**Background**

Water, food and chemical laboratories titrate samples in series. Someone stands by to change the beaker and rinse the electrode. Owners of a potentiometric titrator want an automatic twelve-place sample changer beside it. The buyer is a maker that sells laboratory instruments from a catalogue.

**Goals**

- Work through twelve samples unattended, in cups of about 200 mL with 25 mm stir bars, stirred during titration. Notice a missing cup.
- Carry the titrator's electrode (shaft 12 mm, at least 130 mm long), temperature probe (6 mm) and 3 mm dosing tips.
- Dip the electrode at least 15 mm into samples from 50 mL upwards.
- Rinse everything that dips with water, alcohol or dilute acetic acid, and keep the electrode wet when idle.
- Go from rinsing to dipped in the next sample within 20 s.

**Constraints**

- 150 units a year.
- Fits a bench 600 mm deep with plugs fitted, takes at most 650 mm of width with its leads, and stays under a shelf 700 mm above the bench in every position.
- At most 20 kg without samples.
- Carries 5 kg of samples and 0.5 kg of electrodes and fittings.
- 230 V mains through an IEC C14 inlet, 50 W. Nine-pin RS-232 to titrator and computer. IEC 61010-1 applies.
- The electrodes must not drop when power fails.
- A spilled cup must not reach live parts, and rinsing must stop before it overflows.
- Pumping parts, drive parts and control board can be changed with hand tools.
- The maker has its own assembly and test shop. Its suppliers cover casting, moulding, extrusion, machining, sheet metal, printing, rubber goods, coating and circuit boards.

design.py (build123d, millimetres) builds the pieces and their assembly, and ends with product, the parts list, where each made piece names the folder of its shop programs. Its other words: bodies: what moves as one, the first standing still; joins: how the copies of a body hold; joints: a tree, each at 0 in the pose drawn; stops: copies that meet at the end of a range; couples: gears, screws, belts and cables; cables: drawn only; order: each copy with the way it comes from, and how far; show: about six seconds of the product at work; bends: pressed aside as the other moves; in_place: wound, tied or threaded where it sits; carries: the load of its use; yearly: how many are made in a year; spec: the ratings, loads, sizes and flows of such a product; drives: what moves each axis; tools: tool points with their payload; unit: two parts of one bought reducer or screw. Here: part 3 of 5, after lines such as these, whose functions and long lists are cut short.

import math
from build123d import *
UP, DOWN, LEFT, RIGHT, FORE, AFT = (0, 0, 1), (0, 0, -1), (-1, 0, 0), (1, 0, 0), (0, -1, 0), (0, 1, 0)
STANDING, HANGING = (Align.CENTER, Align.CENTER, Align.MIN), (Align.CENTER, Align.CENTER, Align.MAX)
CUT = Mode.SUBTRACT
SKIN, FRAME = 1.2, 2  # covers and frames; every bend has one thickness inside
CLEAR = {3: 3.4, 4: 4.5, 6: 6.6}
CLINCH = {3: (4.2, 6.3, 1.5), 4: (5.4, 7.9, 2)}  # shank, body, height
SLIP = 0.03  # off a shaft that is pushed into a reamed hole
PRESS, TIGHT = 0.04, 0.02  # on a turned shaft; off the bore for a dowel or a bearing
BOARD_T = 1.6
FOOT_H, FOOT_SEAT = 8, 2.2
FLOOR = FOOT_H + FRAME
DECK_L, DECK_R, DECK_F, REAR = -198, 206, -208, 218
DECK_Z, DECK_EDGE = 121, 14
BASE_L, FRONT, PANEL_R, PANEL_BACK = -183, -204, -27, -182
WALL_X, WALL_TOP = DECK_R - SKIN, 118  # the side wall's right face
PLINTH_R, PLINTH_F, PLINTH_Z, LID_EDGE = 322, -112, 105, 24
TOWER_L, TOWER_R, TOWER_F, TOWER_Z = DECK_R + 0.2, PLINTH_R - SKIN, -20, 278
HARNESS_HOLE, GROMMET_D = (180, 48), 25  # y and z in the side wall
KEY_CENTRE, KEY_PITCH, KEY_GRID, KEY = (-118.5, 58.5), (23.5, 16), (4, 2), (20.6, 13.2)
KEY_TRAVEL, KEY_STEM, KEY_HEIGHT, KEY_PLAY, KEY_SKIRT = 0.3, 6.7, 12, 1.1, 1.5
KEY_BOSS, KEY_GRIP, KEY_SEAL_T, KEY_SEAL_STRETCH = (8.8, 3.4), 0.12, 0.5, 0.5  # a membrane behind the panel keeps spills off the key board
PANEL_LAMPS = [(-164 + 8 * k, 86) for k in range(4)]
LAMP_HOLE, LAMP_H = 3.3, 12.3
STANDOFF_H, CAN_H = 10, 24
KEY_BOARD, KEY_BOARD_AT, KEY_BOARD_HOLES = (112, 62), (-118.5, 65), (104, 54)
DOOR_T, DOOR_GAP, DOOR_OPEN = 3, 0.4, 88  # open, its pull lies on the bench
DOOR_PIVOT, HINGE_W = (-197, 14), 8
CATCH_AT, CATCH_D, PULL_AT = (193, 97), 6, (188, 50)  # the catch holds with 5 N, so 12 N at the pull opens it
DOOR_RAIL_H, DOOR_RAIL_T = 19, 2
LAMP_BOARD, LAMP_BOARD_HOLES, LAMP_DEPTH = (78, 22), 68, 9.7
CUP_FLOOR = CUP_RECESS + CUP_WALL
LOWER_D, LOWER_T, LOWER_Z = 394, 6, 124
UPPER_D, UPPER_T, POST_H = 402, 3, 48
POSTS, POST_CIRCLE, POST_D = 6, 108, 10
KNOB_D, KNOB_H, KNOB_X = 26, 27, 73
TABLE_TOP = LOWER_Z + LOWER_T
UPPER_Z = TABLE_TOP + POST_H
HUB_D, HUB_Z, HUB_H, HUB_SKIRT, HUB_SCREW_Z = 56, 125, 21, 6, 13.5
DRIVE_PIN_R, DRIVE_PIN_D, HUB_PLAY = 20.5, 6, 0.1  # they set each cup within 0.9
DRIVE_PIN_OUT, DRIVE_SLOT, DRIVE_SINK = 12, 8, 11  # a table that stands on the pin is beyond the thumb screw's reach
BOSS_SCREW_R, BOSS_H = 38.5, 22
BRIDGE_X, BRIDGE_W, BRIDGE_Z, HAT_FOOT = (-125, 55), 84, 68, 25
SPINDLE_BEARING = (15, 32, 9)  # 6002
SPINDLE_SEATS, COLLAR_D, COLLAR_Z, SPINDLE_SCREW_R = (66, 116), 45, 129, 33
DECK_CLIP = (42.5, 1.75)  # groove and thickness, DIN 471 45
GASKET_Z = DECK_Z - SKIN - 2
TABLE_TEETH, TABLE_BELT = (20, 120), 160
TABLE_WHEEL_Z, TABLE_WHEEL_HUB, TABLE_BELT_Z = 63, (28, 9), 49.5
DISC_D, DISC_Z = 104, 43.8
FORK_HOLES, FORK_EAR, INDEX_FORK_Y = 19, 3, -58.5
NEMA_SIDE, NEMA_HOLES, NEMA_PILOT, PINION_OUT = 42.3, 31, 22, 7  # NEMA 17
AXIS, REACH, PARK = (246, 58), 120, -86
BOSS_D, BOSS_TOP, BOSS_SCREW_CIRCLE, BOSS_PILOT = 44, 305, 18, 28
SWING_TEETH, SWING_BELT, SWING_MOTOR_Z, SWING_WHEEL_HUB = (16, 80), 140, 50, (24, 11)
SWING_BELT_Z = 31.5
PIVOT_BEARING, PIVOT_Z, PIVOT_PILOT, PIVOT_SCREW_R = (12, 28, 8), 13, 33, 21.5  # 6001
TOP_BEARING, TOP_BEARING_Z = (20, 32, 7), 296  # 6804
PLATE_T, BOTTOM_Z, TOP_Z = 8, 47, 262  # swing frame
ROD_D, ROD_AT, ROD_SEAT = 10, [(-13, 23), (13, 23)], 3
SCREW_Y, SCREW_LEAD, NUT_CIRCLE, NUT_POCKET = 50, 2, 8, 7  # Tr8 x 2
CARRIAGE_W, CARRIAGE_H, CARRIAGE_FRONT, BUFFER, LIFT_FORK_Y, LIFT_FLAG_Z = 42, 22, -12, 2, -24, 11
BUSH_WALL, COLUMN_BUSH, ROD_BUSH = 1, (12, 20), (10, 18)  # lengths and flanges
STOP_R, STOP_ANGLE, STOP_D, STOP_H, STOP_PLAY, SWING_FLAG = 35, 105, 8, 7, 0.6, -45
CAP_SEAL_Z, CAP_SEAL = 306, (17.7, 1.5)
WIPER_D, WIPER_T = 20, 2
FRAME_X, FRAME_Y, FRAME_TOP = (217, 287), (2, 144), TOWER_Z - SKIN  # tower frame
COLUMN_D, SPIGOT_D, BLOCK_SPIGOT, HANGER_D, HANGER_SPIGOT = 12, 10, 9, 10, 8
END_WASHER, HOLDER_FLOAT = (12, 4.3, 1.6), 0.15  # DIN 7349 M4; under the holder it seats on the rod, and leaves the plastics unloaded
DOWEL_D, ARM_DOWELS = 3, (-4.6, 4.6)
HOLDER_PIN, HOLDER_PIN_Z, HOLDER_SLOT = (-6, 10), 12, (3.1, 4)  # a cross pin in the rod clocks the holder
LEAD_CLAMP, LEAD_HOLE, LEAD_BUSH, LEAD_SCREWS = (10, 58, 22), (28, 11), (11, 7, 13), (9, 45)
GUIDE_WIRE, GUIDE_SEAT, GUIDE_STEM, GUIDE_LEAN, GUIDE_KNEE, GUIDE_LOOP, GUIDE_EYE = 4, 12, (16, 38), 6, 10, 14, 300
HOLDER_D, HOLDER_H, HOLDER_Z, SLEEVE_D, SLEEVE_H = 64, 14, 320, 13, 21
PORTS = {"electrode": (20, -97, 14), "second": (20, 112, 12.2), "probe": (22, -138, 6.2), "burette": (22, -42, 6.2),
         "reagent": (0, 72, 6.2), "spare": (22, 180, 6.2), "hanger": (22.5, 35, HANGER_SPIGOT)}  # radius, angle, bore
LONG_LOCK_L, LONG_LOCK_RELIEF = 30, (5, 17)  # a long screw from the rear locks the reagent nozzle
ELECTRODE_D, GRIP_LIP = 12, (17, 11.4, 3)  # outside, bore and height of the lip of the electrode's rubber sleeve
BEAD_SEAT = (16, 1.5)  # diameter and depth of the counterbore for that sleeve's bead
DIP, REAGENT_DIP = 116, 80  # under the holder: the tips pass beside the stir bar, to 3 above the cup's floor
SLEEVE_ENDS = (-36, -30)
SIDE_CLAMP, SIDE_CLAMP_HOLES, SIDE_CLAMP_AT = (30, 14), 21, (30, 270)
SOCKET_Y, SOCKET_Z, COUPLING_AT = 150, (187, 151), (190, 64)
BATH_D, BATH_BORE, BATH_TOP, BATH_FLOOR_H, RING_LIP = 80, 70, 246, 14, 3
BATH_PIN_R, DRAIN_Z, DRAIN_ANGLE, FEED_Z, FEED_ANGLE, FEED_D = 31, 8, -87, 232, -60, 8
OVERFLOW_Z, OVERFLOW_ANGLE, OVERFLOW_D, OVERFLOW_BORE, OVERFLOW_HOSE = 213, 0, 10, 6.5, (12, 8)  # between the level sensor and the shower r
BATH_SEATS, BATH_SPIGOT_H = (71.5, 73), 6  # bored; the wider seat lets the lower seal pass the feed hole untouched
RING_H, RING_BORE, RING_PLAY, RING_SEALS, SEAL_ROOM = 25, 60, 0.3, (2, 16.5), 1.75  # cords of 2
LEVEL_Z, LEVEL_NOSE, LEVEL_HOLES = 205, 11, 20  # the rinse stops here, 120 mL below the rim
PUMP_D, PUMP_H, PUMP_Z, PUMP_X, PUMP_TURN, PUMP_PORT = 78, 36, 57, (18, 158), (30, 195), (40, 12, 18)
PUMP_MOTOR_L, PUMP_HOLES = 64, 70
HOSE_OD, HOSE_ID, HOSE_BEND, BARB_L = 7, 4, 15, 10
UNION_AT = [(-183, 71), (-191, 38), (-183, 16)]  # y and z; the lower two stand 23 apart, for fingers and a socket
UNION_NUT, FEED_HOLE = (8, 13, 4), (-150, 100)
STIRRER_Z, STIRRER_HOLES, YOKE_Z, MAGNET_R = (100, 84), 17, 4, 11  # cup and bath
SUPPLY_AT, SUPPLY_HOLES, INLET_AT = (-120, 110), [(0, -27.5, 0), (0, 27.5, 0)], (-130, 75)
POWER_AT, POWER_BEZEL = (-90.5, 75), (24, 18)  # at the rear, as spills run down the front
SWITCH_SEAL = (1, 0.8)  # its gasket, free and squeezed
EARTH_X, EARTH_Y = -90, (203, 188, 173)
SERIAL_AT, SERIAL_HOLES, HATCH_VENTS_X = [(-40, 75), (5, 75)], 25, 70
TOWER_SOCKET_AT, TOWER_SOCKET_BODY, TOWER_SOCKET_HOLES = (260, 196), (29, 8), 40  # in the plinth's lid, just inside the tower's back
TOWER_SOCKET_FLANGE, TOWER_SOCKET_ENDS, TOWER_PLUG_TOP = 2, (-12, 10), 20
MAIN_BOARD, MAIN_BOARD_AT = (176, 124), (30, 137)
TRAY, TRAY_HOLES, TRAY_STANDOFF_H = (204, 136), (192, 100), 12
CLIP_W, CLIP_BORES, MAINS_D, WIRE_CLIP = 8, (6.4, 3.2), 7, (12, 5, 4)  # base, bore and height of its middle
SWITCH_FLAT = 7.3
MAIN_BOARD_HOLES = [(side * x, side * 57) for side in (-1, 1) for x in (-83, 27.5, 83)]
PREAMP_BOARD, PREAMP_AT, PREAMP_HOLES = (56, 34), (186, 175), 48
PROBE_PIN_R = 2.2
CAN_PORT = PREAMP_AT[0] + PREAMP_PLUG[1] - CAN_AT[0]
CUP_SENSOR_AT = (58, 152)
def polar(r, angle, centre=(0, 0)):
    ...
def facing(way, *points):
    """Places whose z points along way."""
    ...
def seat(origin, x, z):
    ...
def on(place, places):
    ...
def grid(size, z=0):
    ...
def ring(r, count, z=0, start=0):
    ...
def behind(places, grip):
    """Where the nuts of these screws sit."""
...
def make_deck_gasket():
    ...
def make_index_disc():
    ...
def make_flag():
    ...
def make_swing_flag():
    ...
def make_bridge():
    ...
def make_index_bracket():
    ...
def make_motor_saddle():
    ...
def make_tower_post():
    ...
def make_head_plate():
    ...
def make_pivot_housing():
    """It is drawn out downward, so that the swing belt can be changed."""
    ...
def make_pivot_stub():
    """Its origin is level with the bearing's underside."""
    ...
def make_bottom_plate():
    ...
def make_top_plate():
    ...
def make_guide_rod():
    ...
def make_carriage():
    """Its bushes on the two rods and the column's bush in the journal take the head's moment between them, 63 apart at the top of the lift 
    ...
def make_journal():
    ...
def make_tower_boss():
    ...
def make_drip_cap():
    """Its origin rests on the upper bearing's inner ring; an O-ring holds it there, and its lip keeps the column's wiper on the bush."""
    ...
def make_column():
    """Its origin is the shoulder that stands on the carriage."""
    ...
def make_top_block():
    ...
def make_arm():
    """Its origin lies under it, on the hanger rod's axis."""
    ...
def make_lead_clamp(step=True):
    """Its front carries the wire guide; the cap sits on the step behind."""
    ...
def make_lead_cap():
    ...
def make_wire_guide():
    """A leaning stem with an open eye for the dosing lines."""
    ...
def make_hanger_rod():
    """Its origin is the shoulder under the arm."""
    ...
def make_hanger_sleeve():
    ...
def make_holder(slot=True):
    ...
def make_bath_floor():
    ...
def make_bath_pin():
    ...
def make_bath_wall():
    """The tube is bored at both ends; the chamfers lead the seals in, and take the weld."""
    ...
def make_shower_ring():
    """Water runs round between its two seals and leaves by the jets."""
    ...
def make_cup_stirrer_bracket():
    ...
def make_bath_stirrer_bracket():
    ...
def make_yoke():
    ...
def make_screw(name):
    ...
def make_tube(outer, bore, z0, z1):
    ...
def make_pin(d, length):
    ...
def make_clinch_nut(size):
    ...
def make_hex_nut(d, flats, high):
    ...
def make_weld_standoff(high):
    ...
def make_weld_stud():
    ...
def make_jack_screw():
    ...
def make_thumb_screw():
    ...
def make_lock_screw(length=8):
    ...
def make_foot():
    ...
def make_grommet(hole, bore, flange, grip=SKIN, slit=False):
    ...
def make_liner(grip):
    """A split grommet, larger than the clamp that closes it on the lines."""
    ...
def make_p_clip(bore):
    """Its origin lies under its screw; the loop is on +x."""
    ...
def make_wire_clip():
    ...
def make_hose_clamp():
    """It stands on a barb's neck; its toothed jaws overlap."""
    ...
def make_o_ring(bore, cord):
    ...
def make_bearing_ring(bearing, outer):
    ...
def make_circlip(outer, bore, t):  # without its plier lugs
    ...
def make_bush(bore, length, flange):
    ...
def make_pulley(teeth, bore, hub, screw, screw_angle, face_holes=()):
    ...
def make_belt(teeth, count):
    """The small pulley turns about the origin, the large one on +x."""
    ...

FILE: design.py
# ---------------------------------------------------------------- bought: motors, pumps, electrics
def make_stepper(length, shaft):
    with BuildPart() as part:
        for top, high, cut in ((0, 8, 4.5), (-8, length - 17, 6), (9 - length, 9, 4.5)):
            with BuildSketch(Plane.XY.offset(top)) as slab:
                Rectangle(NEMA_SIDE, NEMA_SIDE)
                chamfer(slab.vertices(), cut)
            extrude(amount=-high)
        boss(NEMA_PILOT, 0, 2)
        block(-6, 6, -NEMA_SIDE / 2 - 4, 0, 2 - length, 8 - length)  # socket
        boss(shaft + 0.1, 3 - length, 2, mode=CUT)
        holes(facing(UP, *grid((NEMA_HOLES, NEMA_HOLES))), 3, 4.5)
    return part.part


def make_stepper_shaft():
    with BuildPart() as part:
        turned([(0, -36.9), (2.5, -36.9), (2.5, 24), (0, 24)], 0.3)
        block(-3, 3, 2, 3, 9, 24, CUT)
    return part.part


def make_lift_screw():  # the thread is drawn smooth
    top = TOP_Z + PLATE_T - BOTTOM_Z
    with BuildPart() as part:
        turned([(0, -30.9), (4, -30.9), (4, top), (0, top)], 0.4)
    return part.part


def make_lift_nut():
    with BuildPart() as part:
        turned([(4, -3.5), (11, -3.5), (11, 0), (5.1, 0), (5.1, 11.5), (4, 11.5)], 0)
        holes(facing(UP, *ring(NUT_CIRCLE, 4)), 3.5)
    return part.part


def make_stirrer_motor():
    with BuildPart() as part:
        turned([(0, -38), (13.85, -38), (13.85, 0), (5, 0), (5, 2), (1.55, 2), (1.55, -20), (0, -20)])
        holes([Pos(0, y * STIRRER_HOLES / 2) for y in (-1, 1)], 3, 5)
        for y in (-10, 10):  # terminals
            block(-1.4, 1.4, y - 0.25, y + 0.25, -42, -38)
        block(-2, 2, -4, 4, -42, -38)  # the tacho's socket
    return part.part


def make_stirrer_shaft():
    with BuildPart() as part:
        boss(3 - SLIP, -19.9, 14)
        block(1.1, 2, -2, 2, 4, 14, CUT)
    return part.part


def barb(place, length=BARB_L, bore=HOSE_ID):
    """A tail for a hose, the 4 x 7 one if not told otherwise, along the place's z."""
    with Locations(place):
        Cylinder(bore / 2 + 0.2, length - 4, align=STANDING)
    with Locations(place * Pos(Z=length - 4)):
        Cone(bore / 2 + 0.5, bore / 2, 4, align=STANDING)


def passage(place, length, d=3):
    with Locations(place):
        Cylinder(d / 2, length, align=STANDING, mode=CUT)


PUMP_PORTS = facing(RIGHT, *[(PUMP_PORT[0], y * PUMP_PORT[1], PUMP_PORT[2]) for y in (1, -1)])


def make_pump_casing():
    with BuildPart() as part:
        turned([(0, -PUMP_MOTOR_L), (16, -PUMP_MOTOR_L), (16, -32), (18.5, -32), (18.5, 0), (PUMP_D / 2, 0), (PUMP_D / 2, PUMP_H - 2), (0, PUMP_H - 2)], 1)
        block(0, PUMP_PORT[0], -19, 19, 0, PUMP_H - 2)
        boss(62, 10, PUMP_H, mode=CUT)
        boss(8.1, -20, 10, mode=CUT)
        for y in (-10, 10):  # terminals
            block(-1.4, 1.4, y - 0.25, y + 0.25, -PUMP_MOTOR_L - 4, -PUMP_MOTOR_L)
        with BuildSketch(Plane.XZ.rotated((0, 0, 20))) as tube:  # the pump tube, from port to port
            with Locations((28, PUMP_PORT[2])):
                Circle(3.5)
        revolve(tube.sketch, Axis.Z, 320)
        with BuildSketch(Plane.XZ.rotated((0, 0, 22))) as bore:
            with Locations((28, PUMP_PORT[2])):
                Circle(1.8)
        revolve(bore.sketch, Axis.Z, 316, mode=CUT)
        holes([Pos(0, y * PUMP_HOLES / 2, PUMP_H) for y in (-1, 1)], CLEAR[3], PUMP_H)
        for port in PUMP_PORTS:
            barb(port)
            passage(port * Pos(Z=-14.5), BARB_L + 14.5)
    return part.part


def make_pump_rotor():
    with BuildPart() as part:
        turned([(0, -19.9), (4, -19.9), (4, 11), (7, 11), (7, 27), (22, 27), (22, 31), (0, 31)])
        for x, y, _ in ring(16.5, 3):
            boss(15, 12, 27, (x, y))
    return part.part


def make_union():
    """It takes a hose in its socket outside the wall, and one on its tail inside."""
    with BuildPart() as part:
        turned([(0, -6), (4, -6), (4, 0), (7, 0), (7, 10), (0, 10)], 0.8)
        barb(seat((0, 0, -6), RIGHT, DOWN))
        holes([Pos(Z=10)], HOSE_OD - 0.3, 7)
        passage(Pos(Z=-6 - BARB_L), 20)
    return part.part


FEED_TAIL, DRAIN_TAIL = seat((0, -7, 9), RIGHT, FORE), seat((0, -27, 22), RIGHT, FORE)
OVERFLOW_TAIL = seat((0, -8, 10), RIGHT, FORE)


def make_feed_elbow():
    with BuildPart() as part:
        turned([(0, -3), (3.95, -3), (3.95, 0), (5, 0), (5, 14), (0, 14)])
        with Locations(FEED_TAIL):
            Cylinder(3.5, 7, align=HANGING)
        barb(FEED_TAIL)
        passage(Pos(Z=-5), 14)
        passage(FEED_TAIL * Pos(Z=-8), BARB_L + 8)
    return part.part


def make_overflow_elbow():
    """Only the water's own weight drives it, so it is wider than the pumped lines."""
    with BuildPart() as part:
        turned([(0, -3), (4.95, -3), (4.95, 0), (6, 0), (6, 16), (0, 16)])
        with Locations(OVERFLOW_TAIL):
            Cylinder(5, 8, align=HANGING)
        barb(OVERFLOW_TAIL, bore=OVERFLOW_HOSE[1])
        passage(Pos(Z=-5), 15, OVERFLOW_BORE)
        passage(OVERFLOW_TAIL * Pos(Z=-9), BARB_L + 9, OVERFLOW_BORE)
    return part.part


def make_drain_valve():
    with BuildPart() as part:
        turned([(0, -8), (4, -8), (4, 0), (5, 0), (5, 27), (0, 27)])
        with Locations(DRAIN_TAIL):
            Cone(7, 4, 6, align=HANGING)
        with Locations(DRAIN_TAIL * Pos(Z=-6)):
            Cylinder(7, 12, align=HANGING)
        with Locations(DRAIN_TAIL * Pos(Z=-18)):
            Cone(3.5, 7, 8, align=HANGING)
        barb(DRAIN_TAIL)
        passage(Pos(Z=-9), 31)
        passage(DRAIN_TAIL * Pos(Z=-28), BARB_L + 28)
    return part.part


def tail(place, out=2 * BARB_L + 10):
    return [point(place, z=0.5), point(place, z=out)]


RINSE_OUT, RINSE_IN = on(PUMPS[0], PUMP_PORTS)
WASTE_OUT, WASTE_IN = on(PUMPS[1], PUMP_PORTS)
UNION_TAILS = behind(UNIONS, 6)
FEED_END, DRAIN_END = FEED_ELBOW * FEED_TAIL, DRAIN_VALVE * DRAIN_TAIL
OVERFLOW_END = OVERFLOW_ELBOW * OVERFLOW_TAIL
HOSES = {  # the corners of their centre lines
    "Feed hose": [*tail(RINSE_OUT, (FEED_HOLE[1] - RINSE_OUT.position.Z) / math.sin(math.radians(PUMP_TURN[0]))), (226, *FEED_HOLE), (258, -140, 120), *tail(FEED_END, 70)[::-1]],
    "Drain hose": [point(UNIONS[1], z=3), point(UNIONS[1], z=26), *tail(DRAIN_END, 44)[::-1]],
    "Supply hose": [*tail(RINSE_IN, 24), (104, UNION_AT[0][0], 73), *tail(UNION_TAILS[0])[::-1]],
    "Suction hose": [*tail(WASTE_IN), (86, UNION_AT[1][0], 45), *tail(UNION_TAILS[1], 40)[::-1]],
    "Waste hose": [*tail(WASTE_OUT), (92, UNION_AT[2][0], 21), *tail(UNION_TAILS[2], 40)[::-1]],
    "Overflow hose": [*tail(OVERFLOW_END, 45), (PLINTH_R + 12, BATH_AT[1], 125), (PLINTH_R + 12, BATH_AT[1], 10)],  # drawn as far as the bench
}


def make_hose(name):
    outer, bore = OVERFLOW_HOSE if name == "Overflow hose" else (HOSE_OD, HOSE_ID)
    with BuildPart() as part:
        with BuildLine() as way:
            FilletPolyline(*HOSES[name], radius=HOSE_BEND * outer / HOSE_OD)
        with BuildSketch(Plane(origin=HOSES[name][0], z_dir=Vector(HOSES[name][1]) - Vector(HOSES[name][0]))):
            Circle(outer / 2)
            Circle(bore / 2, mode=CUT)
        sweep(path=way.wire())
    return part.part


def make_stir_bar():
    with BuildPart() as part:
        with Locations((0, 0, 3)):
            Cylinder(3, 25, rotation=(0, 90, 0))
        fillet(part.edges().filter_by(GeomType.CIRCLE), 2)
    return part.part


def make_fork():
    with BuildPart() as part:
        block(-13, 13, -3.5, 3.5, 0, FORK_EAR)
        block(-6.5, 6.5, -3.5, 3.5, 0, 15)
        block(-2.5, 2.5, -3.5, 3.5, 5, 15, CUT)
        holes([Pos(x * FORK_HOLES / 2, 0, FORK_EAR) for x in (-1, 1)], 3.2)
    return part.part


def make_cup_sensor():
    with BuildPart() as part:
        block(-13, 13, -7, 7, -7, 0)
        boss(7, 0, 1)
        holes([Pos(x, 0) for x in (-9, 9)], 3, 6)
    return part.part


def make_level_sensor():
    with BuildPart() as part:
        block(-14, 14, -8, 8, -7, 0)
        boss(LEVEL_NOSE, 0, SKIN + 1)
        holes([Pos(x * LEVEL_HOLES / 2, 0) for x in (-1, 1)], 3, 6)
    return part.part


def make_supply():
    """Its terminals face the rear: L, N, earth, minus, plus."""
    with BuildPart() as part:
        block(-48.5, 48.5, -49.5, 32.5, 0, 30)
        block(-48.5, 48.5, 32.5, 49.5, 0, 1.5)
        block(-25, 25, 32.5, 47.5, 0, 17)
        for k in range(6):
            block(-24.5 + 9.5 * k, -23 + 9.5 * k, 32.5, 47.5, 17, 25)
        with Locations((0, -8.5, 30)), GridLocations(11, 11, 8, 6):
            Cylinder(3, 2, mode=CUT)
        holes(facing(DOWN, *SUPPLY_HOLES), 3, 4)
    return part.part


def make_inlet():
    with BuildPart() as part:
        plate([(-25, -4), (-15.5, -18), (15.5, -18), (25, -4), (25, 4), (15.5, 18), (-15.5, 18), (-25, 4)], 3, 2)
        plate(rectangle(-13.5, 13.5, -15.8, 15.8), 24, 2.3, -24)
        plate([(-12.3, -3.3), (12.3, -3.3), (12.3, 8.3), (7.3, 13.3), (-7.3, 13.3), (-12.3, 8.3)], 16.5, 0, -13.5, CUT)
        for x, y in ((-7, 3), (7, 3), (0, 7)):
            block(x - 1, x + 1, y - 2, y + 2, -13.5, 1.5)
            block(x - 0.4, x + 0.4, y - 2.4, y + 2.4, -32, -24)
        block(-12, 12, -14, -6, 2, 3, CUT)  # fuse drawer
        holes([Pos(x, 0, 3) for x in (-20, 20)], CLEAR[3])
    return part.part


def make_serial_port():
    with BuildPart() as part:
        plate(rectangle(-15.4, 15.4, -6.25, 6.25), 4, 1, -4)
        plate(rectangle(-8.5, 8.5, -4.5, 4.5), 6, 1, -10)
        plate([(-7.2, -4.2), (7.2, -4.2), (8.7, 4.2), (-8.7, 4.2)], 6, 2)
        holes([Pos(2.77 * (k - 4) / 2, 1.42 if k % 2 == 0 else -1.42, 6) for k in range(9)], 1.1, 4)
        holes([Pos(x * SERIAL_HOLES / 2, 0) for x in (-1, 1)], 3, 4)
    return part.part


def make_tower_socket():
    """The leads of the tower's cover meet those of the main board here."""
    (length, width), (low, high) = TOWER_SOCKET_BODY, TOWER_SOCKET_ENDS
    with BuildPart() as part:
        plate(rectangle(-TOWER_SOCKET_HOLES / 2 - 4, TOWER_SOCKET_HOLES / 2 + 4, -width / 2 - 1, width / 2 + 1), TOWER_SOCKET_FLANGE, 2)
        plate(rectangle(-length / 2, length / 2, -width / 2, width / 2), high - low, 0.8, low)
        plate(tower_plug_nose(0), high, 0, TOWER_SOCKET_FLANGE, CUT)
        holes(on(TOWER_SOCKET.inverse(), TOWER_SOCKET_SCREWS), CLEAR[3])
    return part.part

def tower_plug_nose(tight):
    """One cut corner keys it."""
    x, y = (side / 2 - 1 + tight for side in TOWER_SOCKET_BODY)
    return [(-x, -y), (x, -y), (x, y - 2), (x - 2, y), (-x, y)]


def make_tower_plug():  # its latch is drawn without the hook
    (length, width), mouth = TOWER_SOCKET_BODY, TOWER_SOCKET_ENDS[1]
    with BuildPart() as part:
        plate(tower_plug_nose(TIGHT), mouth - 3, 0, 3)
        plate(rectangle(-length / 2, length / 2, -width / 2, width / 2), TOWER_PLUG_TOP - mouth, 0.8, mouth)
        block(-3, 3, width / 2, width / 2 + 1, mouth + 1, mouth + 3)
        block(-3, 3, width / 2 + 1, width / 2 + 2, mouth - 5, TOWER_PLUG_TOP - 1)
    return part.part


def make_switch_gasket():
    with BuildPart() as part:
        with BuildSketch():
            RectangleRounded(*POWER_BEZEL, 0.8)
            Circle(8, mode=CUT)
        extrude(amount=SWITCH_SEAL[0])
    return part.part


def make_power_switch():
    """Its plunger is sealed inside, behind the button."""
    with BuildPart() as part:
        with BuildSketch():
            RectangleRounded(*POWER_BEZEL, 0.8)
        extrude(amount=4)
        boss(16, -26, 0)
        block(-8, 8, SWITCH_FLAT, 8, -26, 0, CUT)
        block(-9.85, 9.85, -6.85, 6.85, 0.5, 4, CUT)
        for x, y, _ in grid((8, 6)):
            block(x - 1.4, x + 1.4, y - 0.25, y + 0.25, -33, -26)
    return part.part


def make_switch_boot():
    with BuildPart() as part:
        turned([(7.6, -16), (7.6, -40), (MAINS_D / 2, -48), (MAINS_D / 2, -54), (MAINS_D / 2 + 1, -54), (MAINS_D / 2 + 1, -48.3), (9, -40.3), (9, -16)], 0)  # stretched by 5%
    return part.part


def make_power_button():
    with BuildPart() as part:
        plate(rectangle(-9.75, 9.75, -6.75, 6.75), 3.5, 0.6, 2.5)
    return part.part


def make_key_switch():
    with BuildPart() as part:
        block(-6, 6, -6, 6, 0, 3.8)
        boss(KEY_STEM + 0.1, 1, 3.8, mode=CUT)
    return part.part


def make_key_stem():
    with BuildPart() as part:
        boss(KEY_STEM, 1 + KEY_TRAVEL, KEY_HEIGHT)
    return part.part


def make_lamp():
    with BuildPart() as part:
        boss(3, 0, LAMP_H)
        fillet(part.edges().sort_by(Axis.Z)[-1], 1.3)
        boss(4, 0, 7)
    return part.part


def make_socket(pins=((0, 0),)):
    with BuildPart() as part:
        turned([(0, -9), (5, -9), (5, 0), (6.5, 0), (6.5, 2), (4.8, 2), (4.8, 12), (0, 12)], 0.3)
        for x, y, *_ in pins:
            boss(1.5, -13, -9, (x, y))
    return part.part


def make_electrode_plug():
    with BuildPart() as part:
        turned([(4.78, 2), (6, 2), (6, 20), (4.5, 33), (0, 33), (0, 12), (4.78, 12)], 0.3)
    return part.part


def make_probe_plug():
    with BuildPart() as part:
        turned([(4.78, 2), (6, 2), (6, 10), (7, 10), (7, 17), (3.5, 18), (2.5, 27), (0, 27), (0, 12), (4.78, 12)], 0.3)
    return part.part


def make_coupling():
    """The dosing lines meet those of the titrator's burettes here."""
    with BuildPart() as part:
        plate(rectangle(-8, 8, -14, 14), 8, 1.5)
        holes([Pos(Z=8)], 6, 4)
        holes([Pos(Z=8)], CLEAR[3])
        holes(facing(RIGHT, (8, -9, 4), (8, 9, 4)), 3, 16)
    return part.part


def make_earth_tag():
    with BuildPart() as part:
        boss(8, 0, 0.8)
        block(0, 14, -2, 2, 0, 0.8)
        block(8, 16, -2, 2, 0, 4)
        boss(4.3, 0, 1, mode=CUT)
    return part.part


def make_board(size, spots):
    with BuildPart() as part:
        plate(rectangle(-size[0] / 2, size[0] / 2, -size[1] / 2, size[1] / 2), BOARD_T, 0)
        holes([Pos(x, y, BOARD_T) for x, y, *_ in spots], 3.2)
    return part.part


def make_main_board():
    return make_board(MAIN_BOARD, MAIN_BOARD_HOLES)


def make_key_board():
    return make_board(KEY_BOARD, grid(KEY_BOARD_HOLES))


def make_lamp_board():
    return make_board(LAMP_BOARD, ring(LAMP_BOARD_HOLES / 2, 2))


def make_preamp_board():
    return make_board(PREAMP_BOARD, ring(PREAMP_HOLES / 2, 2))


# ---------------------------------------------------------------- bought: what the holder carries, each from the holder's top
TIP = -HOLDER_H - DIP


def make_electrode():
    with BuildPart() as part:
        boss(ELECTRODE_D, TIP, 0)
        fillet(part.edges().sort_by(Axis.Z)[0], 5)
    return part.part


def make_electrode_sleeve():
    """It is pressed into its port from below, until its bead springs into the counterbore.
    The glass stretches its lip, which holds the electrode at any height with about 6 N."""
    (lip, grip, high), bore, outer = GRIP_LIP, ELECTRODE_D / 2 + 0.1, PORTS["electrode"][2] / 2 + 0.1
    low, bead, seat = -HOLDER_H - high, BEAD_SEAT[0] / 2 - 0.1, -BEAD_SEAT[1]
    with BuildPart() as part:
        turned([(grip / 2, low), (lip / 2 - 1.5, low), (lip / 2, low + 1.5), (lip / 2, -HOLDER_H), (outer, -HOLDER_H), (outer, seat), (bead, seat), (bead, seat / 2),
                (outer, 0), (bore, 0), (bore, 1 - HOLDER_H), (grip / 2, -HOLDER_H)], 0)
    return part.part


def make_electrode_collar():
    with BuildPart() as part:
        turned([(0, 0), (8, 0), (8, 12), (0, 12)])
    return part.part


def make_electrode_cap():
    with BuildPart() as part:
        turned([(0, 12), (8.5, 12), (8, 26), (6, 41), (4, 42), (3, 64), (0, 64)])
    return part.part


def make_temperature_probe():
    with BuildPart() as part:
        turned([(0, TIP), (2, TIP), (2, -HOLDER_H - 6), (3, -HOLDER_H - 2), (3, 0), (4, 0), (4, 11), (0, 11)])
    return part.part


def make_nozzle_sleeve(low):
    with BuildPart() as part:
        turned([(1.5, low), (3, low), (3, 0), (4, 0), (4, 3), (1.5, 3)], 0.3)
    return part.part


# ---------------------------------------------------------------- where the small parts sit
FEET_PLACES = [Pos(*p, FOOT_H) for p in FEET]
STANDOFFS = [TRAY_PLACE * Pos(*p) for p in MAIN_BOARD_HOLES]
KEY_STANDOFFS = on(KEY_BOARD_PLACE, facing(DOWN, *grid(KEY_BOARD_HOLES, BOARD_T + STANDOFF_H)))
PREAMP_STANDOFFS = [p * Pos(Z=-BOARD_T - STANDOFF_H) for p in PREAMP_SCREWS]
CAN_STANDOFFS = [p * Pos(Z=-SKIN - CAN_H) for p in CAN_SCREWS]
MAINS_STANDOFFS = [clip * Pos(Z=-STANDOFF_H) for clip in MAINS_CLIPS]
EARTHS = [*[seat((EARTH_X, y, FLOOR), LEFT, UP) for y in EARTH_Y], seat((-45, -168, FLOOR), LEFT, UP), seat((-135, -65, FLOOR), FORE, UP),
          seat((EARTH_X, REAR - 2 * SKIN, 45), LEFT, FORE), seat((-48.5, FRONT + SKIN, 100), DOWN, AFT), seat((-135, -65, DECK_Z - SKIN), FORE, DOWN),
          seat((250, 198, FLOOR), RIGHT, UP), seat((TOWER_R - SKIN, 200, 122), FORE, LEFT)]
HOSE_CLAMPS = {"Supply": [UNION_TAILS[0], RINSE_IN], "Feed": [RINSE_OUT, FEED_END], "Suction": [UNION_TAILS[1], WASTE_IN], "Waste": [WASTE_OUT, UNION_TAILS[2]]}
JOURNAL_TOP = SWING * Pos(Z=BOSS_TOP + 5)
ROD_BUSHES = on(CARRIAGE, facing(DOWN, *ROD_AT))
PROBE_PINS = ring(PROBE_PIN_R, 4, start=45)
BUFFERS = [SWING * Pos(*p, z) for z in (BOTTOM_Z + PLATE_T + BUFFER / 2, TOP_Z - BUFFER / 2) for p in ROD_AT]
STOP = TOP_PLATE * Pos(*polar(STOP_R, STOP_ANGLE), PLATE_T)
SHOWER = Pos(*BATH_AT, BATH_TOP - RING_H)
MAGNETS = [s * Pos(x, y, YOKE_Z + 9) for s in STIRRERS for x, y, _ in ring(MAGNET_R, 2)]
HINGE_BLOCKS = [DOOR * seat((x, 0, 0), AFT, RIGHT) for x in (DOOR_X[0], DOOR_X[1] - HINGE_W)]
HINGE_PINS = on(DOOR, facing(RIGHT, (DOOR_X[0] - 4, 0, 0)) + facing(LEFT, (DOOR_X[1] + 4, 0, 0)))
POWER = seat((POWER_AT[0], REAR - SKIN + SWITCH_SEAL[1], POWER_AT[1]), DOWN, AFT)
PANEL_LAMP_PLACES = [PANEL * Pos(*spot, -SKIN - STANDOFF_H) for spot in PANEL_LAMPS]
TOWER_LAMP_PLACES = [LAMP_BOARD_PLACE * Pos(*spot, BOARD_T) for spot in LAMP_SPOTS]
CUP_SENSOR = seat((TOWER_L + SKIN, *CUP_SENSOR_AT), UP, LEFT)
COUPLING = seat((TOWER_R, *COUPLING_AT), UP, RIGHT)
FILLED = [CUPS[k] for k in (0, 6, 7, 8, 9, 10, 11)]

SCREWS = {  # name: the standard part and its places
    "Foot screw": ("ISO7045 M3x8", FOOT_SCREWS),
    "Supply screw": ("ISO7045 M3x5", SUPPLY_SCREWS),
    "Tray screw": ("ISO7045 M3x6", TRAY_SCREWS),
    "Frame clip screw": ("ISO7045 M3x6", CLIP_SCREWS[:1]),
    "Post clip screw": ("ISO7045 M3x6", CLIP_SCREWS[1:3]),
    "Top clip screw": ("ISO7045 M3x6", CLIP_SCREWS[3:]),
    "Main board screw": ("ISO7045 M3x6", MAIN_BOARD_SCREWS),
    "Floor fork screw": ("ISO7045 M3x8", FORK_SCREWS[:6]),
    "Index fork screw": ("ISO7045 M3x8", FORK_SCREWS[6:8]),
    "Lower fork screw": ("ISO7045 M3x8", FORK_SCREWS[8:10]),
    "Upper fork screw": ("ISO7045 M3x8", FORK_SCREWS[10:]),
    "Index bracket screw": ("ISO7045 M3x6", INDEX_SCREWS),
    "Spindle screw": ("ISO4762 M4x10", SPINDLE_SCREWS),
    "Table motor screw": ("ISO4762 M3x6", MOTOR_SCREWS[:4]),
    "Swing motor screw": ("ISO4762 M3x6", MOTOR_SCREWS[4:]),
    "Lift motor screw": ("ISO4762 M3x8", LIFT_MOTOR_SCREWS),
    "Disc screw": ("ISO7045 M3x8", FLAG_SCREWS[:2] + DISC_SCREWS),
    "Swing flag screw": ("ISO7045 M3x6", FLAG_SCREWS[2:4]),
    "Lift flag screw": ("ISO7045 M3x6", FLAG_SCREWS[4:]),
    "Bridge screw": ("ISO7045 M4x8", BRIDGE_SCREWS),
    "Pivot screw": ("ISO7380 M3x8", PIVOT_SCREWS),
    "Saddle screw": ("ISO7045 M4x8", SADDLE_SCREWS),
    "Lower rod screw": ("ISO10642 M4x12", ROD_SCREWS[:2]),
    "Upper rod screw": ("ISO10642 M4x12", ROD_SCREWS[2:]),
    "Lift nut screw": ("ISO4762 M3x8", NUT_SCREWS),
    "Post foot screw": ("ISO7045 M4x8", POST_FOOT_SCREWS),
    "Post top screw": ("ISO7045 M4x8", POST_TOP_SCREWS),
    "Boss screw": ("ISO7045 M3x8", BOSS_SCREWS),
    "Cup stirrer screw": ("ISO7380 M3x6", STIRRER_SCREWS[:2]),
    "Bath stirrer screw": ("ISO7380 M3x6", STIRRER_SCREWS[2:]),
    "Stirrer bracket screw": ("ISO7045 M3x6", STIRRER_WALL_SCREWS),
    "Wall screw": ("ISO7045 M3x6", WALL_SCREWS),
    "Pump screw": ("ISO4762 M3x40", PUMP_SCREWS),
    "Bulkhead screw": ("ISO7045 M4x8", BULKHEAD_SCREWS),
    "Tie screw": ("ISO7045 M3x6", TIE_SCREWS),
    "Plinth screw": ("ISO7045 M3x6", PLINTH_SCREWS + PLINTH_REAR_SCREWS),
    "Coupling screw": ("ISO7045 M3x8", COUPLING_SCREWS),
    "Bath screw": ("ISO7380 M4x6", BATH_SCREWS),
    "Lid screw": ("ISO7045 M3x6", LID_SCREWS),
    "Inlet screw": ("ISO7045 M3x8", INLET_SCREWS),
    "Rim screw": ("ISO7045 M3x6", RIM_SCREWS),
    "Key board screw": ("ISO7045 M3x6", KEY_BOARD_SCREWS),
    "Panel screw": ("ISO7045 M3x6", PANEL_LEFT_SCREWS + PANEL_RIGHT_SCREWS),
    "Deck screw": ("ISO7380 M3x6", DECK_SCREWS + RAIL_SCREWS),
    "Shell clip screw": ("ISO7045 M3x6", MAINS_CLIP_SCREWS),
    "Level sensor screw": ("ISO7380 M3x6", LEVEL_SCREWS),
    "Hatch screw": ("ISO7045 M3x6", HATCH_SCREWS),
    "Tower socket screw": ("ISO7045 M3x6", TOWER_SOCKET_SCREWS),
    "Lamp board screw": ("ISO7045 M3x6", LAMP_BOARD_SCREWS),
    "Cup sensor screw": ("ISO7045 M3x6", CUP_SENSOR_SCREWS),
    "Preamp screw": ("ISO7045 M3x6", PREAMP_SCREWS),
    "Can screw": ("ISO7045 M3x6", CAN_SCREWS),
    "Side clamp screw": ("ISO4762 M3x16", SIDE_CLAMP_SCREWS),
    "Lead cap screw": ("ISO4762 M3x12", LEAD_CAP_SCREWS),
    "Top screw": ("ISO7380 M3x6", TOP_SCREWS),
    "Back screw": ("ISO7045 M3x6", BACK_SCREWS + SKIRT_SCREWS),
    "Lower plate screw": ("ISO10642 M4x12", SUNK_TABLE_SCREWS),
    "Upper plate screw": ("ISO7380 M4x10", UPPER_SCREWS[:-1]),
    "Knob screw": ("ISO7380 M4x12", UPPER_SCREWS[-1:]),
    "Arm bolt": ("ISO4762 M4x20", ARM_BOLTS),
    "Lead clamp bolt": ("ISO4762 M3x20", LEAD_BOLTS),
    "Column screw": ("ISO7380 M4x10", [END_WASHERS[0] * Pos(Z=END_WASHER[2])]),
    "Holder screw": ("ISO7380 M4x6", [END_WASHERS[1] * Pos(Z=END_WASHER[2])]),
    "Hub set screw": ("ISO4026 M4x8", HUB_SET_SCREWS[:1]),
    "Table wheel set screw": ("ISO4026 M4x8", HUB_SET_SCREWS[1:]),
    "Swing wheel set screw": ("ISO4026 M4x5", FRAME_SET_SCREWS[:1]),
    "Frame set screw": ("ISO4026 M4x5", FRAME_SET_SCREWS[1:]),
    "Carriage set screw": ("ISO4026 M4x5", HEAD_SET_SCREWS[:1]),
    "Block set screw": ("ISO4026 M4x5", HEAD_SET_SCREWS[1:2]),
    "Arm set screw": ("ISO4026 M4x5", HEAD_SET_SCREWS[2:]),
    "Table pinion set screw": ("ISO4026 M3x4", PINION_SET_SCREWS[:1]),
    "Swing pinion set screw": ("ISO4026 M3x4", PINION_SET_SCREWS[1:]),
    "Cup yoke set screw": ("ISO4026 M3x4", YOKE_SET_SCREWS[:1]),
    "Bath yoke set screw": ("ISO4026 M3x4", YOKE_SET_SCREWS[1:]),
    "Guide set screw": ("ISO4026 M3x4", GUIDE_SET_SCREWS),
}

if __name__ == "__main__":
    screw = {size: make_screw(size) for size in {size for size, _ in SCREWS.values()}}
    clinch = {size: make_clinch_nut(size) for size in CLINCH}
    spindle_inner, spindle_outer = make_bearing_ring(SPINDLE_BEARING, False), make_bearing_ring(SPINDLE_BEARING, True)
    foot, fork, flag, cup, sample, stir_bar = make_foot(), make_fork(), make_flag(), make_cup(), make_sample(), make_stir_bar()
    key, key_switch, key_stem, lamp, table_post = make_key(), make_key_switch(), make_key_stem(), make_lamp(), make_table_post()
    stepper, stepper_shaft, yoke = make_stepper(40, 5), make_stepper_shaft(), make_yoke()

    def screws(name):
        return [place * screw[SCREWS[name][0]] for place in SCREWS[name][1]]

    def nuts(name):
        return [place * clinch[NUTS[name][1]] for place in NUTS[name][2]]

    assembly = Compound(children=[
        Location() * make_chassis(),  # Chassis-1
        TRAY_PLACE * make_board_tray(),  # Board tray-1
        Location() * make_base_shell(),  # Base shell-1
        HATCH_PLACE * make_rear_hatch(),  # Rear hatch-1
        Location() * make_side_wall(),  # Side wall-1
        Location() * make_bulkhead(),  # Bulkhead-1
        Location() * make_control_panel(),  # Control panel-1
        Location() * make_deck(),  # Deck-1
        *[place * make_deck_rail() for place in RAILS],  # Deck rail
        Location() * make_wing_gasket(),  # Wing gasket-1
        Location() * make_lid_gasket(),  # Lid gasket-1
        Location() * make_drip_tray(),  # Drip tray-1
        Location() * make_plinth_wall(),  # Plinth wall-1
        Location() * make_plinth_lid(),  # Plinth lid-1
        Location() * make_tower_shell(),  # Tower shell-1
        Location() * make_tower_wing(),  # Tower wing-1
        Location() * make_tower_top(),  # Tower top-1
        Location() * make_tower_back(),  # Tower back-1
        Location() * make_boss_plate(),  # Boss plate-1
        LAMP_ROW * make_lamp_bracket(),  # Lamp bracket-1
        *[SIDE_CLAMP_PLACE * Rot(Y=turn) * make_side_clamp() for turn in (180, 0)],  # Side clamp
        SIDE_CLAMP_PLACE * seat((0, SIDE_CLAMP[1] / 2, 0), UP, AFT) * make_liner(SIDE_CLAMP[1]),  # Side grommet-1
        *[place * foot for place in FEET_PLACES],  # Foot
        facing(RIGHT, (WALL_X, *HARNESS_HOLE))[0] * make_grommet(GROMMET_D, 19, 28),  # Harness grommet-1
        facing(RIGHT, (WALL_X, *FEED_HOLE))[0] * make_grommet(9, HOSE_OD, 13),  # Hose grommet-1
        FORK_GROMMET * make_grommet(9, HOSE_OD, 13),  # Hose grommet-2
        DOOR * make_door(),  # Door-1
        seat((0, FRONT + DOOR_T + DOOR_RAIL_T, FOOT_H + 0.5), RIGHT, FORE) * make_door_rail(),  # Door rail-1
        *[place * make_hinge_block() for place in HINGE_BLOCKS],  # Hinge block
        *[place * make_pin(3, 12) for place in HINGE_PINS],  # Hinge pin
        seat((PULL_AT[0] + DOOR_T / 2, FRONT, PULL_AT[1]), DOWN, LEFT) * make_door_pull(),  # Door pull-1
        facing(AFT, (CATCH_AT[0], FRONT + DOOR_T, CATCH_AT[1]))[0] * make_pin(CATCH_D, 3),  # Door magnet-1
        PANEL * Pos(*KEY_CENTRE) * make_bezel(),  # Bezel-1
        PANEL * Pos(*KEY_CENTRE, -SKIN - KEY_SEAL_T) * make_key_seal(),  # Key seal-1
        *[place * Pos(Z=KEY_HEIGHT) * key for place in KEY_SWITCHES],  # Key
        *[place * key_switch for place in KEY_SWITCHES],  # Key switch
        *[place * key_stem for place in KEY_SWITCHES],  # Key stem
        *[place * lamp for place in PANEL_LAMP_PLACES],  # Panel lamp
        TOWER_LAMP_PLACES[0] * lamp,  # Alarm lamp-1
        *[place * lamp for place in TOWER_LAMP_PLACES[1:]],  # Tower lamp
        POWER * make_power_switch(),  # Power switch-1
        POWER * make_power_button(),  # Power button-1
        POWER * make_switch_boot(),  # Switch boot-1
        POWER * Pos(Z=-SWITCH_SEAL[1]) * make_switch_gasket(),  # Switch gasket-1
        behind([POWER], SWITCH_SEAL[1] + SKIN)[0] * make_hex_nut(16, 19, 3),  # Switch nut-1
        KEY_BOARD_PLACE * make_key_board(),  # Key board-1
        LAMP_BOARD_PLACE * make_lamp_board(),  # Lamp board-1
        MAIN_BOARD_PLACE * make_main_board(),  # Main board-1
        PREAMP_PLACE * make_preamp_board(),  # Preamp board-1
        CAN_PLACE * make_preamp_can(),  # Preamp can-1
        CAN_PLACE * Pos(0, CAN_PORT, SKIN) * make_grommet(16, 12, 19),  # Can grommet-1
        *[place * make_tube(CLINCH[3][0], 3, 0, TRAY_STANDOFF_H) for place in STANDOFFS],  # Standoff
        *[place * make_weld_standoff(STANDOFF_H) for place in KEY_STANDOFFS],  # Panel standoff
        *[place * make_weld_standoff(STANDOFF_H) for place in PREAMP_STANDOFFS],  # Preamp standoff
        *[place * make_weld_standoff(CAN_H) for place in CAN_STANDOFFS],  # Can standoff
        SUPPLY * make_supply(),  # Power supply-1
        INLET * make_inlet(),  # Mains inlet-1
        *[place * make_serial_port() for place in SERIALS],  # Serial port
        *[place * make_jack_screw() for place in JACK_SCREWS],  # Jack screw
        *[place * make_weld_stud() for place in EARTHS],  # Earth stud
        *[place * Pos(Z=0.8) * make_earth_tag() for place in EARTHS],  # Earth tag
        *[place * Pos(Z=1.6) * make_tube(8, 4.3, 0, 0.5) for place in EARTHS],  # Toothed washer
        *[place * Pos(Z=2.1) * make_hex_nut(4, 7, 3.2) for place in EARTHS],  # Earth nut
        TOWER_SOCKET * make_tower_socket(),  # Tower socket-1
        TOWER_SOCKET * make_tower_plug(),  # Tower plug-1
        SOCKETS[0] * make_socket(),  # Socket-1
        SOCKETS[1] * make_socket(PROBE_PINS),  # Probe socket-1
        *[place * make_hex_nut(10, 13, 2) for place in behind(SOCKETS, SKIN)],  # Socket nut
        SOCKETS[0] * make_electrode_plug(),  # Electrode plug-1
        SOCKETS[1] * make_probe_plug(),  # Probe plug-1
        COUPLING * make_coupling(),  # Dosing coupling-1
        *[place * make_p_clip(CLIP_BORES[0]) for place in CLIPS[:2]],  # Cable clip
        *[place * make_p_clip(CLIP_BORES[1]) for place in CLIPS[2:]],  # Small cable clip
        *[place * make_p_clip(MAINS_D) for place in MAINS_CLIPS],  # Mains clip
        *[place * make_weld_standoff(STANDOFF_H) for place in MAINS_STANDOFFS],  # Shell standoff
        *[place * make_wire_clip() for places in WIRE_CLIPS.values() for place in places],  # Wire clip

        CUP_SENSOR * make_cup_sensor(),  # Cup sensor-1
        LEVEL_SENSOR * make_level_sensor(),  # Level sensor-1
        *[place * fork for place in FORKS],  # Fork
        *[place * flag for place in FLAGS[::2]],  # Flag
        FLAGS[1] * make_swing_flag(),  # Swing flag-1
        Location() * make_bridge(),  # Bridge-1
        Location() * make_index_bracket(),  # Index bracket-1
        Pos(Z=BRIDGE_Z) * make_spindle_housing(),  # Spindle housing-1
        *[Pos(Z=z) * spindle_outer for z in SPINDLE_SEATS],  # Spindle bearing outer
        *[Pos(Z=z) * spindle_inner for z in SPINDLE_SEATS],  # Spindle bearing inner
        Pos(Z=SPINDLE_SEATS[0] + SPINDLE_BEARING[2]) * make_bearing_spacer(),  # Bearing spacer-1
        Pos(Z=SPINDLE_SEATS[1] + SPINDLE_BEARING[2]) * make_circlip(33.7, 27.5, 1.2),  # Housing circlip-1
        Pos(Z=DISC_Z) * make_spindle(),  # Spindle-1
        Pos(Z=SPINDLE_SEATS[0] - 1) * make_circlip(19, 14.3, 1),  # Spindle circlip-1
        Pos(Z=GASKET_Z) * make_deck_gasket(),  # Deck gasket-1
        Pos(Z=DECK_Z) * make_circlip(52, *DECK_CLIP),  # Deck circlip-1
        TABLE_MOTOR * stepper,  # Table motor-1
        TABLE_MOTOR * stepper_shaft,  # Table motor shaft-1
        TABLE_MOTOR * Pos(Z=PINION_OUT) * make_pulley(TABLE_TEETH[0], 5, (16, 7), 3, 90),  # Table pinion-1
        TABLE_WHEEL * make_pulley(TABLE_TEETH[1], SPINDLE_BEARING[0], TABLE_WHEEL_HUB, 4, 0, on(TABLE_WHEEL.inverse(), SCREWS["Disc screw"][1])),  # Table wheel-1
        Pos(TABLE_MOTOR.position.X, 0, TABLE_BELT_Z) * make_belt(TABLE_TEETH, TABLE_BELT),  # Table belt-1
        Pos(Z=DISC_Z) * make_index_disc(),  # Index disc-1
        Pos(Z=HUB_Z) * make_hub(),  # Hub-1
        Pos(-DRIVE_PIN_R, 0, HUB_Z + HUB_H + DRIVE_PIN_OUT - 24) * make_pin(DRIVE_PIN_D, 24),  # Drive pin-1
        Pos(Z=LOWER_Z) * make_lower_plate(),  # Lower plate-1
        Pos(Z=TABLE_TOP) * make_table_boss(),  # Table boss-1
        Pos(Z=TABLE_TOP + BOSS_H) * make_thumb_screw(),  # Thumb screw-1
        *[Pos(p) * table_post for p in ring(POST_CIRCLE, POSTS, TABLE_TOP, 30)],  # Table post
        Pos(Z=UPPER_Z) * make_upper_plate(),  # Upper plate-1
        Pos(KNOB_X, 0, UPPER_Z + UPPER_T) * make_knob(),  # Knob-1
        *[place * cup for place in CUPS],  # Cup
        *[place * sample for place in FILLED],  # Sample
        *[place * Pos(Z=CUP_FLOOR) * stir_bar for place in FILLED],  # Stir bar
        Location() * make_motor_saddle(),  # Motor saddle-1
        *[place * make_tower_post() for place in TOWER_POSTS],  # Tower post
        Location() * make_head_plate(),  # Head plate-1
        SWING_MOTOR * stepper,  # Swing motor-1
        SWING_MOTOR * stepper_shaft,  # Swing motor shaft-1
        SWING_MOTOR * Pos(Z=PINION_OUT) * make_pulley(SWING_TEETH[0], 5, (13, 7), 3, 90),  # Swing pinion-1
        SWING_WHEEL * make_pulley(SWING_TEETH[1], PIVOT_BEARING[0], SWING_WHEEL_HUB, 4, 0),  # Swing wheel-1
        Pos(SWING_MOTOR.position.X, AXIS[1], SWING_BELT_Z) * make_belt(SWING_TEETH, SWING_BELT),  # Swing belt-1
        SWING * Pos(Z=FLOOR) * make_pivot_housing(),  # Pivot housing-1
        SWING * Pos(Z=PIVOT_Z) * make_bearing_ring(PIVOT_BEARING, True),  # Pivot bearing outer-1
        SWING * Pos(Z=PIVOT_Z) * make_bearing_ring(PIVOT_BEARING, False),  # Pivot bearing inner-1
        SWING * Pos(Z=PIVOT_Z + PIVOT_BEARING[2]) * make_circlip(29.4, 24, 1.2),  # Pivot circlip-1
        SWING * Pos(Z=PIVOT_Z) * make_pivot_stub(),  # Pivot stub-1
        SWING * Pos(Z=PIVOT_Z - 1) * make_circlip(15.5, 11.5, 1),  # Stub circlip-1
        BOTTOM_PLATE * make_bottom_plate(),  # Bottom plate-1
        TOP_PLATE * make_top_plate(),  # Top plate-1
        *[BOTTOM_PLATE * Pos(*p, PLATE_T - ROD_SEAT) * make_guide_rod() for p in ROD_AT],  # Guide rod
        *[place * make_tube(16, ROD_D - 0.5, -BUFFER / 2, BUFFER / 2) for place in BUFFERS],  # Buffer
        TOP_PLATE * make_journal(),  # Journal-1
        JOURNAL_TOP * make_bush(COLUMN_D, *COLUMN_BUSH),  # Column bush-1
        JOURNAL_TOP * Pos(Z=BUSH_WALL) * make_tube(WIPER_D, COLUMN_D - 0.2, 0, WIPER_T),  # Column wiper-1
        STOP * Pos(Z=STOP_H - 14) * make_pin(5, 14),  # Stop pin-1
        STOP * make_tube(STOP_D, 4.5, 0, STOP_H),  # Stop sleeve-1
        SWING * Pos(Z=FRAME_TOP) * make_tower_boss(),  # Tower boss-1
        SWING * Pos(Z=TOP_BEARING_Z) * make_bearing_ring(TOP_BEARING, True),  # Top bearing outer-1
        SWING * Pos(Z=TOP_BEARING_Z) * make_bearing_ring(TOP_BEARING, False),  # Top bearing inner-1
        SWING * Pos(Z=TOP_BEARING_Z + TOP_BEARING[2]) * make_drip_cap(),  # Drip cap-1
        SWING * Pos(Z=CAP_SEAL_Z + 1.05) * make_o_ring(*CAP_SEAL),  # Cap seal-1
        LIFT_MOTOR * make_stepper(34, 8),  # Lift motor-1
        LIFT_MOTOR * make_lift_screw(),  # Lift screw-1
        CARRIAGE * Pos(0, SCREW_Y, NUT_POCKET) * make_lift_nut(),  # Lift nut-1
        CARRIAGE * make_carriage(),  # Carriage-1
        *[place * make_bush(ROD_D, *ROD_BUSH) for place in ROD_BUSHES],  # Rod bush
        CARRIAGE * Pos(Z=CARRIAGE_H) * make_column(),  # Column-1
        BLOCK * make_top_block(),  # Top block-1
        *[place * make_tube(*END_WASHER[:2], 0, END_WASHER[2]) for place in END_WASHERS],  # End washer
        *[ARM * Pos(x, ARM_L, -6) * make_pin(DOWEL_D, 12) for x in ARM_DOWELS],  # Arm dowel
        HOLDER_KEY * seat((HOLDER_PIN[0], 0, HOLDER_PIN_Z - HOLDER_H), UP, RIGHT) * make_pin(DOWEL_D, HOLDER_PIN[1] - HOLDER_PIN[0]),  # Holder pin-1
        ARM * make_arm(),  # Arm-1
        CLAMP_TOP * make_lead_clamp(),  # Lead clamp-1
        LEAD_CAP * make_lead_cap(),  # Lead cap-1
        CLAMP_TOP * seat((LEAD_CLAMP[0] / 2, *LEAD_HOLE), UP, RIGHT) * make_liner(LEAD_CLAMP[0]),  # Lead grommet-1
        CLAMP_TOP * Pos(Z=LEAD_CLAMP[2] - GUIDE_SEAT) * make_wire_guide(),  # Wire guide-1
        ARM * make_hanger_rod(),  # Hanger rod-1
        PORT["hanger"] * make_hanger_sleeve(),  # Hanger sleeve-1
        HOLDER * make_holder(),  # Holder-1
        *[place * make_lock_screw() for place in LOCK_SCREWS],  # Lock screw
        LONG_LOCK_SCREW * make_lock_screw(LONG_LOCK_L),  # Long lock screw-1
        PORT["electrode"] * make_electrode_sleeve(),  # Electrode sleeve-1
        PORT["electrode"] * make_electrode(),  # Electrode-1
        PORT["electrode"] * make_electrode_collar(),  # Electrode collar-1
        PORT["electrode"] * make_electrode_cap(),  # Electrode cap-1
        PORT["probe"] * make_temperature_probe(),  # Temperature probe-1
        PORT["burette"] * make_nozzle_sleeve(SLEEVE_ENDS[0]),  # Burette sleeve-1
        PORT["burette"] * make_tube(3, 1, TIP, 3),  # Burette nozzle-1
        PORT["reagent"] * make_nozzle_sleeve(SLEEVE_ENDS[1]),  # Reagent sleeve-1
        PORT["reagent"] * make_tube(3, 1, -HOLDER_H - REAGENT_DIP, 3),  # Reagent nozzle-1
        *[place * make_bath_pin() for place in BATH_PINS],  # Bath pin
        BATH * make_bath_floor(),  # Bath floor-1
        BATH * Pos(Z=BATH_FLOOR_H) * make_bath_wall(),  # Bath wall-1
        SHOWER * make_shower_ring(),  # Shower ring-1
        SHOWER * Pos(Z=RING_SEALS[0] + 1.35) * make_o_ring(BATH_SEATS[0] - 2 * SEAL_ROOM, 2),  # Shower seal-1
        SHOWER * Pos(Z=RING_SEALS[1] + 1.35) * make_o_ring(BATH_SEATS[1] - 2 * SEAL_ROOM, 2),  # Upper shower seal-1
        BATH * Pos(Z=DRAIN_Z - 2.5) * stir_bar,  # Bath stir bar-1
        FEED_ELBOW * make_feed_elbow(),  # Feed elbow-1
        OVERFLOW_ELBOW * make_overflow_elbow(),  # Overflow elbow-1
        DRAIN_VALVE * make_drain_valve(),  # Drain valve-1
        STIRRERS[0] * make_cup_stirrer_bracket(),  # Cup stirrer bracket-1
        STIRRERS[1] * make_bath_stirrer_bracket(),  # Bath stirrer bracket-1
        *[place * make_stirrer_motor() for place in STIRRERS],  # Stirrer motor
        *[place * make_stirrer_shaft() for place in STIRRERS],  # Stirrer shaft
        *[place * Pos(Z=YOKE_Z) * yoke for place in STIRRERS],  # Yoke
        *[place * make_pin(10, 5) for place in MAGNETS],  # Stirrer magnet
        *[place * make_pump_casing() for place in PUMPS],  # Pump
        *[place * make_pump_rotor() for place in PUMPS],  # Pump rotor
        *[place * Pos(Z=PUMP_H - 2) * make_pin(PUMP_HOLES - 6, 2) for place in PUMPS],  # Pump lid
        *[place * make_union() for place in UNIONS],  # Union
        *[place * make_hex_nut(*UNION_NUT) for place in behind(UNIONS, SKIN)],  # Union nut
        Location() * make_hose("Feed hose"),  # Feed hose-1
        Location() * make_hose("Drain hose"),  # Drain hose-1
        Location() * make_hose("Supply hose"),  # Supply hose-1
        Location() * make_hose("Suction hose"),  # Suction hose-1
        Location() * make_hose("Waste hose"),  # Waste hose-1
        Location() * make_hose("Overflow hose"),  # Overflow hose-1
        *[place * make_hose_clamp() for places in HOSE_CLAMPS.values() for place in places],  # Hose clamp
        *nuts("Chassis nut"),  # Chassis nut
        *nuts("Shell nut"),  # Shell nut
        *nuts("Side wall nut"),  # Side wall nut
        *nuts("Left rail nut"),  # Left rail nut
        *nuts("Rear rail nut"),  # Rear rail nut
        *nuts("Bulkhead nut"),  # Bulkhead nut
        *nuts("Bulkhead foot nut"),  # Bulkhead foot nut
        *nuts("Plinth nut"),  # Plinth nut
        *nuts("Lid nut"),  # Lid nut
        *nuts("Bridge nut"),  # Bridge nut
        *nuts("Saddle nut"),  # Saddle nut
        *nuts("Index bracket nut"),  # Index bracket nut
        *nuts("Front post nut"),  # Front post nut
        *nuts("Rear post nut"),  # Rear post nut
        *nuts("Clip nut"),  # Clip nut
        *nuts("Head plate nut"),  # Head plate nut
        *nuts("Head flange nut"),  # Head flange nut
        *nuts("Cup bracket nut"),  # Cup bracket nut
        *nuts("Bath bracket nut"),  # Bath bracket nut
        *nuts("Cover nut"),  # Cover nut
        *nuts("Tower nut"),  # Tower nut
        *nuts("Lamp bracket nut"),  # Lamp bracket nut
        *screws("Foot screw"),  # Foot screw
        *screws("Supply screw"),  # Supply screw
        *screws("Tray screw"),  # Tray screw
        *screws("Frame clip screw"),  # Frame clip screw
        *screws("Post clip screw"),  # Post clip screw
        *screws("Top clip screw"),  # Top clip screw
        *screws("Main board screw"),  # Main board screw
        *screws("Floor fork screw"),  # Floor fork screw
        *screws("Index fork screw"),  # Index fork screw
        *screws("Lower fork screw"),  # Lower fork screw
        *screws("Upper fork screw"),  # Upper fork screw
        *screws("Index bracket screw"),  # Index bracket screw
        *screws("Spindle screw"),  # Spindle screw
        *screws("Table motor screw"),  # Table motor screw
        *screws("Swing motor screw"),  # Swing motor screw
        *screws("Lift motor screw"),  # Lift motor screw
        *screws("Disc screw"),  # Disc screw
        *screws("Swing flag screw"),  # Swing flag screw
        *screws("Lift flag screw"),  # Lift flag screw
        *screws("Bridge screw"),  # Bridge screw
        *screws("Pivot screw"),  # Pivot screw
        *screws("Saddle screw"),  # Saddle screw
        *screws("Lower rod screw"),  # Lower rod screw
        *screws("Upper rod screw"),  # Upper rod screw
        *screws("Lift nut screw"),  # Lift nut screw
        *screws("Post foot screw"),  # Post foot screw
        *screws("Post top screw"),  # Post top screw
        *screws("Boss screw"),  # Boss screw
        *screws("Cup stirrer screw"),  # Cup stirrer screw
        *screws("Bath stirrer screw"),  # Bath stirrer screw
        *screws("Stirrer bracket screw"),  # Stirrer bracket screw
        *screws("Wall screw"),  # Wall screw
        *screws("Pump screw"),  # Pump screw
        *screws("Bulkhead screw"),  # Bulkhead screw
        *screws("Tie screw"),  # Tie screw
        *screws("Plinth screw"),  # Plinth screw
        *screws("Coupling screw"),  # Coupling screw
        *screws("Bath screw"),  # Bath screw
        *screws("Lid screw"),  # Lid screw
        *screws("Inlet screw"),  # Inlet screw
        *screws("Rim screw"),  # Rim screw
        *screws("Key board screw"),  # Key board screw
        *screws("Panel screw"),  # Panel screw
        *screws("Deck screw"),  # Deck screw
        *screws("Shell clip screw"),  # Shell clip screw
        *screws("Level sensor screw"),  # Level sensor screw
        *screws("Hatch screw"),  # Hatch screw
        *screws("Tower socket screw"),  # Tower socket screw
        *screws("Lamp board screw"),  # Lamp board screw
        *screws("Cup sensor screw"),  # Cup sensor screw
        *screws("Preamp screw"),  # Preamp screw
        *screws("Can screw"),  # Can screw
        *screws("Side clamp screw"),  # Side clamp screw
        *screws("Lead cap screw"),  # Lead cap screw
        *screws("Top screw"),  # Top screw
        *screws("Back screw"),  # Back screw
        *screws("Lower plate screw"),  # Lower plate screw
        *screws("Upper plate screw"),  # Upper plate screw
        *screws("Knob screw"),  # Knob screw
        *screws("Arm bolt"),  # Arm bolt
        *screws("Lead clamp bolt"),  # Lead clamp bolt
        *screws("Column screw"),  # Column screw
        *screws("Holder screw"),  # Holder screw
        *screws("Hub set screw"),  # Hub set screw
        *screws("Table wheel set screw"),  # Table wheel set screw
        *screws("Swing wheel set screw"),  # Swing wheel set screw
        *screws("Frame set screw"),  # Frame set screw
        *screws("Carriage set screw"),  # Carriage set screw
        *screws("Block set screw"),  # Block set screw
        *screws("Arm set screw"),  # Arm set screw
        *screws("Table pinion set screw"),  # Table pinion set screw
        *screws("Swing pinion set screw"),  # Swing pinion set screw
        *screws("Cup yoke set screw"),  # Cup yoke set screw
        *screws("Bath yoke set screw"),  # Bath yoke set screw
        *screws("Guide set screw"),  # Guide set screw
    ])


# ---------------------------------------------------------------- the product's lists
def copies(name, count, first=1):
    return [f"{name}-{k}" for k in range(first, first + count)]


def all_of(*names):
    return [copy for name in names for copy in copies(name, len(SCREWS[name][1]))]


def ones(*names):
    return [f"{name}-1" for name in names]


def put(names, way=UP, travel=40):
    return {"put": [names] if isinstance(names, str) else names, "from": list(way), "travel": travel}


def fit(name, places, travel=12):
    """One step for each way that these copies come from."""
    ways = {}
    for k, place in enumerate(places, 1):
        ways.setdefault(heading(place), []).append(f"{name}-{k}")
    return [put(names, way, travel) for way, names in ways.items()]


def drive_in(*names):
    return [step for name in names for step in fit(name, SCREWS[name][1], int(SCREWS[name][0].split("x")[1]) + 2)]


def press_nuts(host):
    return [step for name, (copy, _, places) in NUTS.items() if copy == host for step in fit(name, places, 3)]


def group(name, first, steps, way=UP, travel=120):
    """Built aside on its first copy, then brought in."""
    return [{"group": name, "steps": [{"put": [first]}, *press_nuts(first), *steps]}, put("@" + name, way, travel)]


def earth(*studs):
    return [put([f"{name}-{k}" for k in studs], heading(EARTHS[studs[0] - 1]), 12) for name in ("Earth stud", "Earth tag", "Toothed washer", "Earth nut")]


def stirrer(k, name):
    return [put([f"Stirrer motor-{k}", f"Stirrer shaft-{k}"], DOWN), *drive_in(f"{name} stirrer screw"), put(f"Yoke-{k}"),
            *drive_in(f"{name} yoke set screw"), put(copies("Stirrer magnet", 2, 2 * k - 1))]


def belt_motor(name):
    return [put(ones(f"{name} motor", f"{name} motor shaft")), *drive_in(f"{name} motor screw"),
            put(f"{name} pinion-1", DOWN, 20), *drive_in(f"{name} pinion set screw")]


def made(name, material, finish, **more):
    return {name: {"folder": name.lower().replace(" ", "_"), "material": material, "finish": finish, **more}}


def bought(name, what, material, finish, grams, **more):
    return {name: {"bought": what, "material": material, "finish": finish, "grams": grams, **more}}
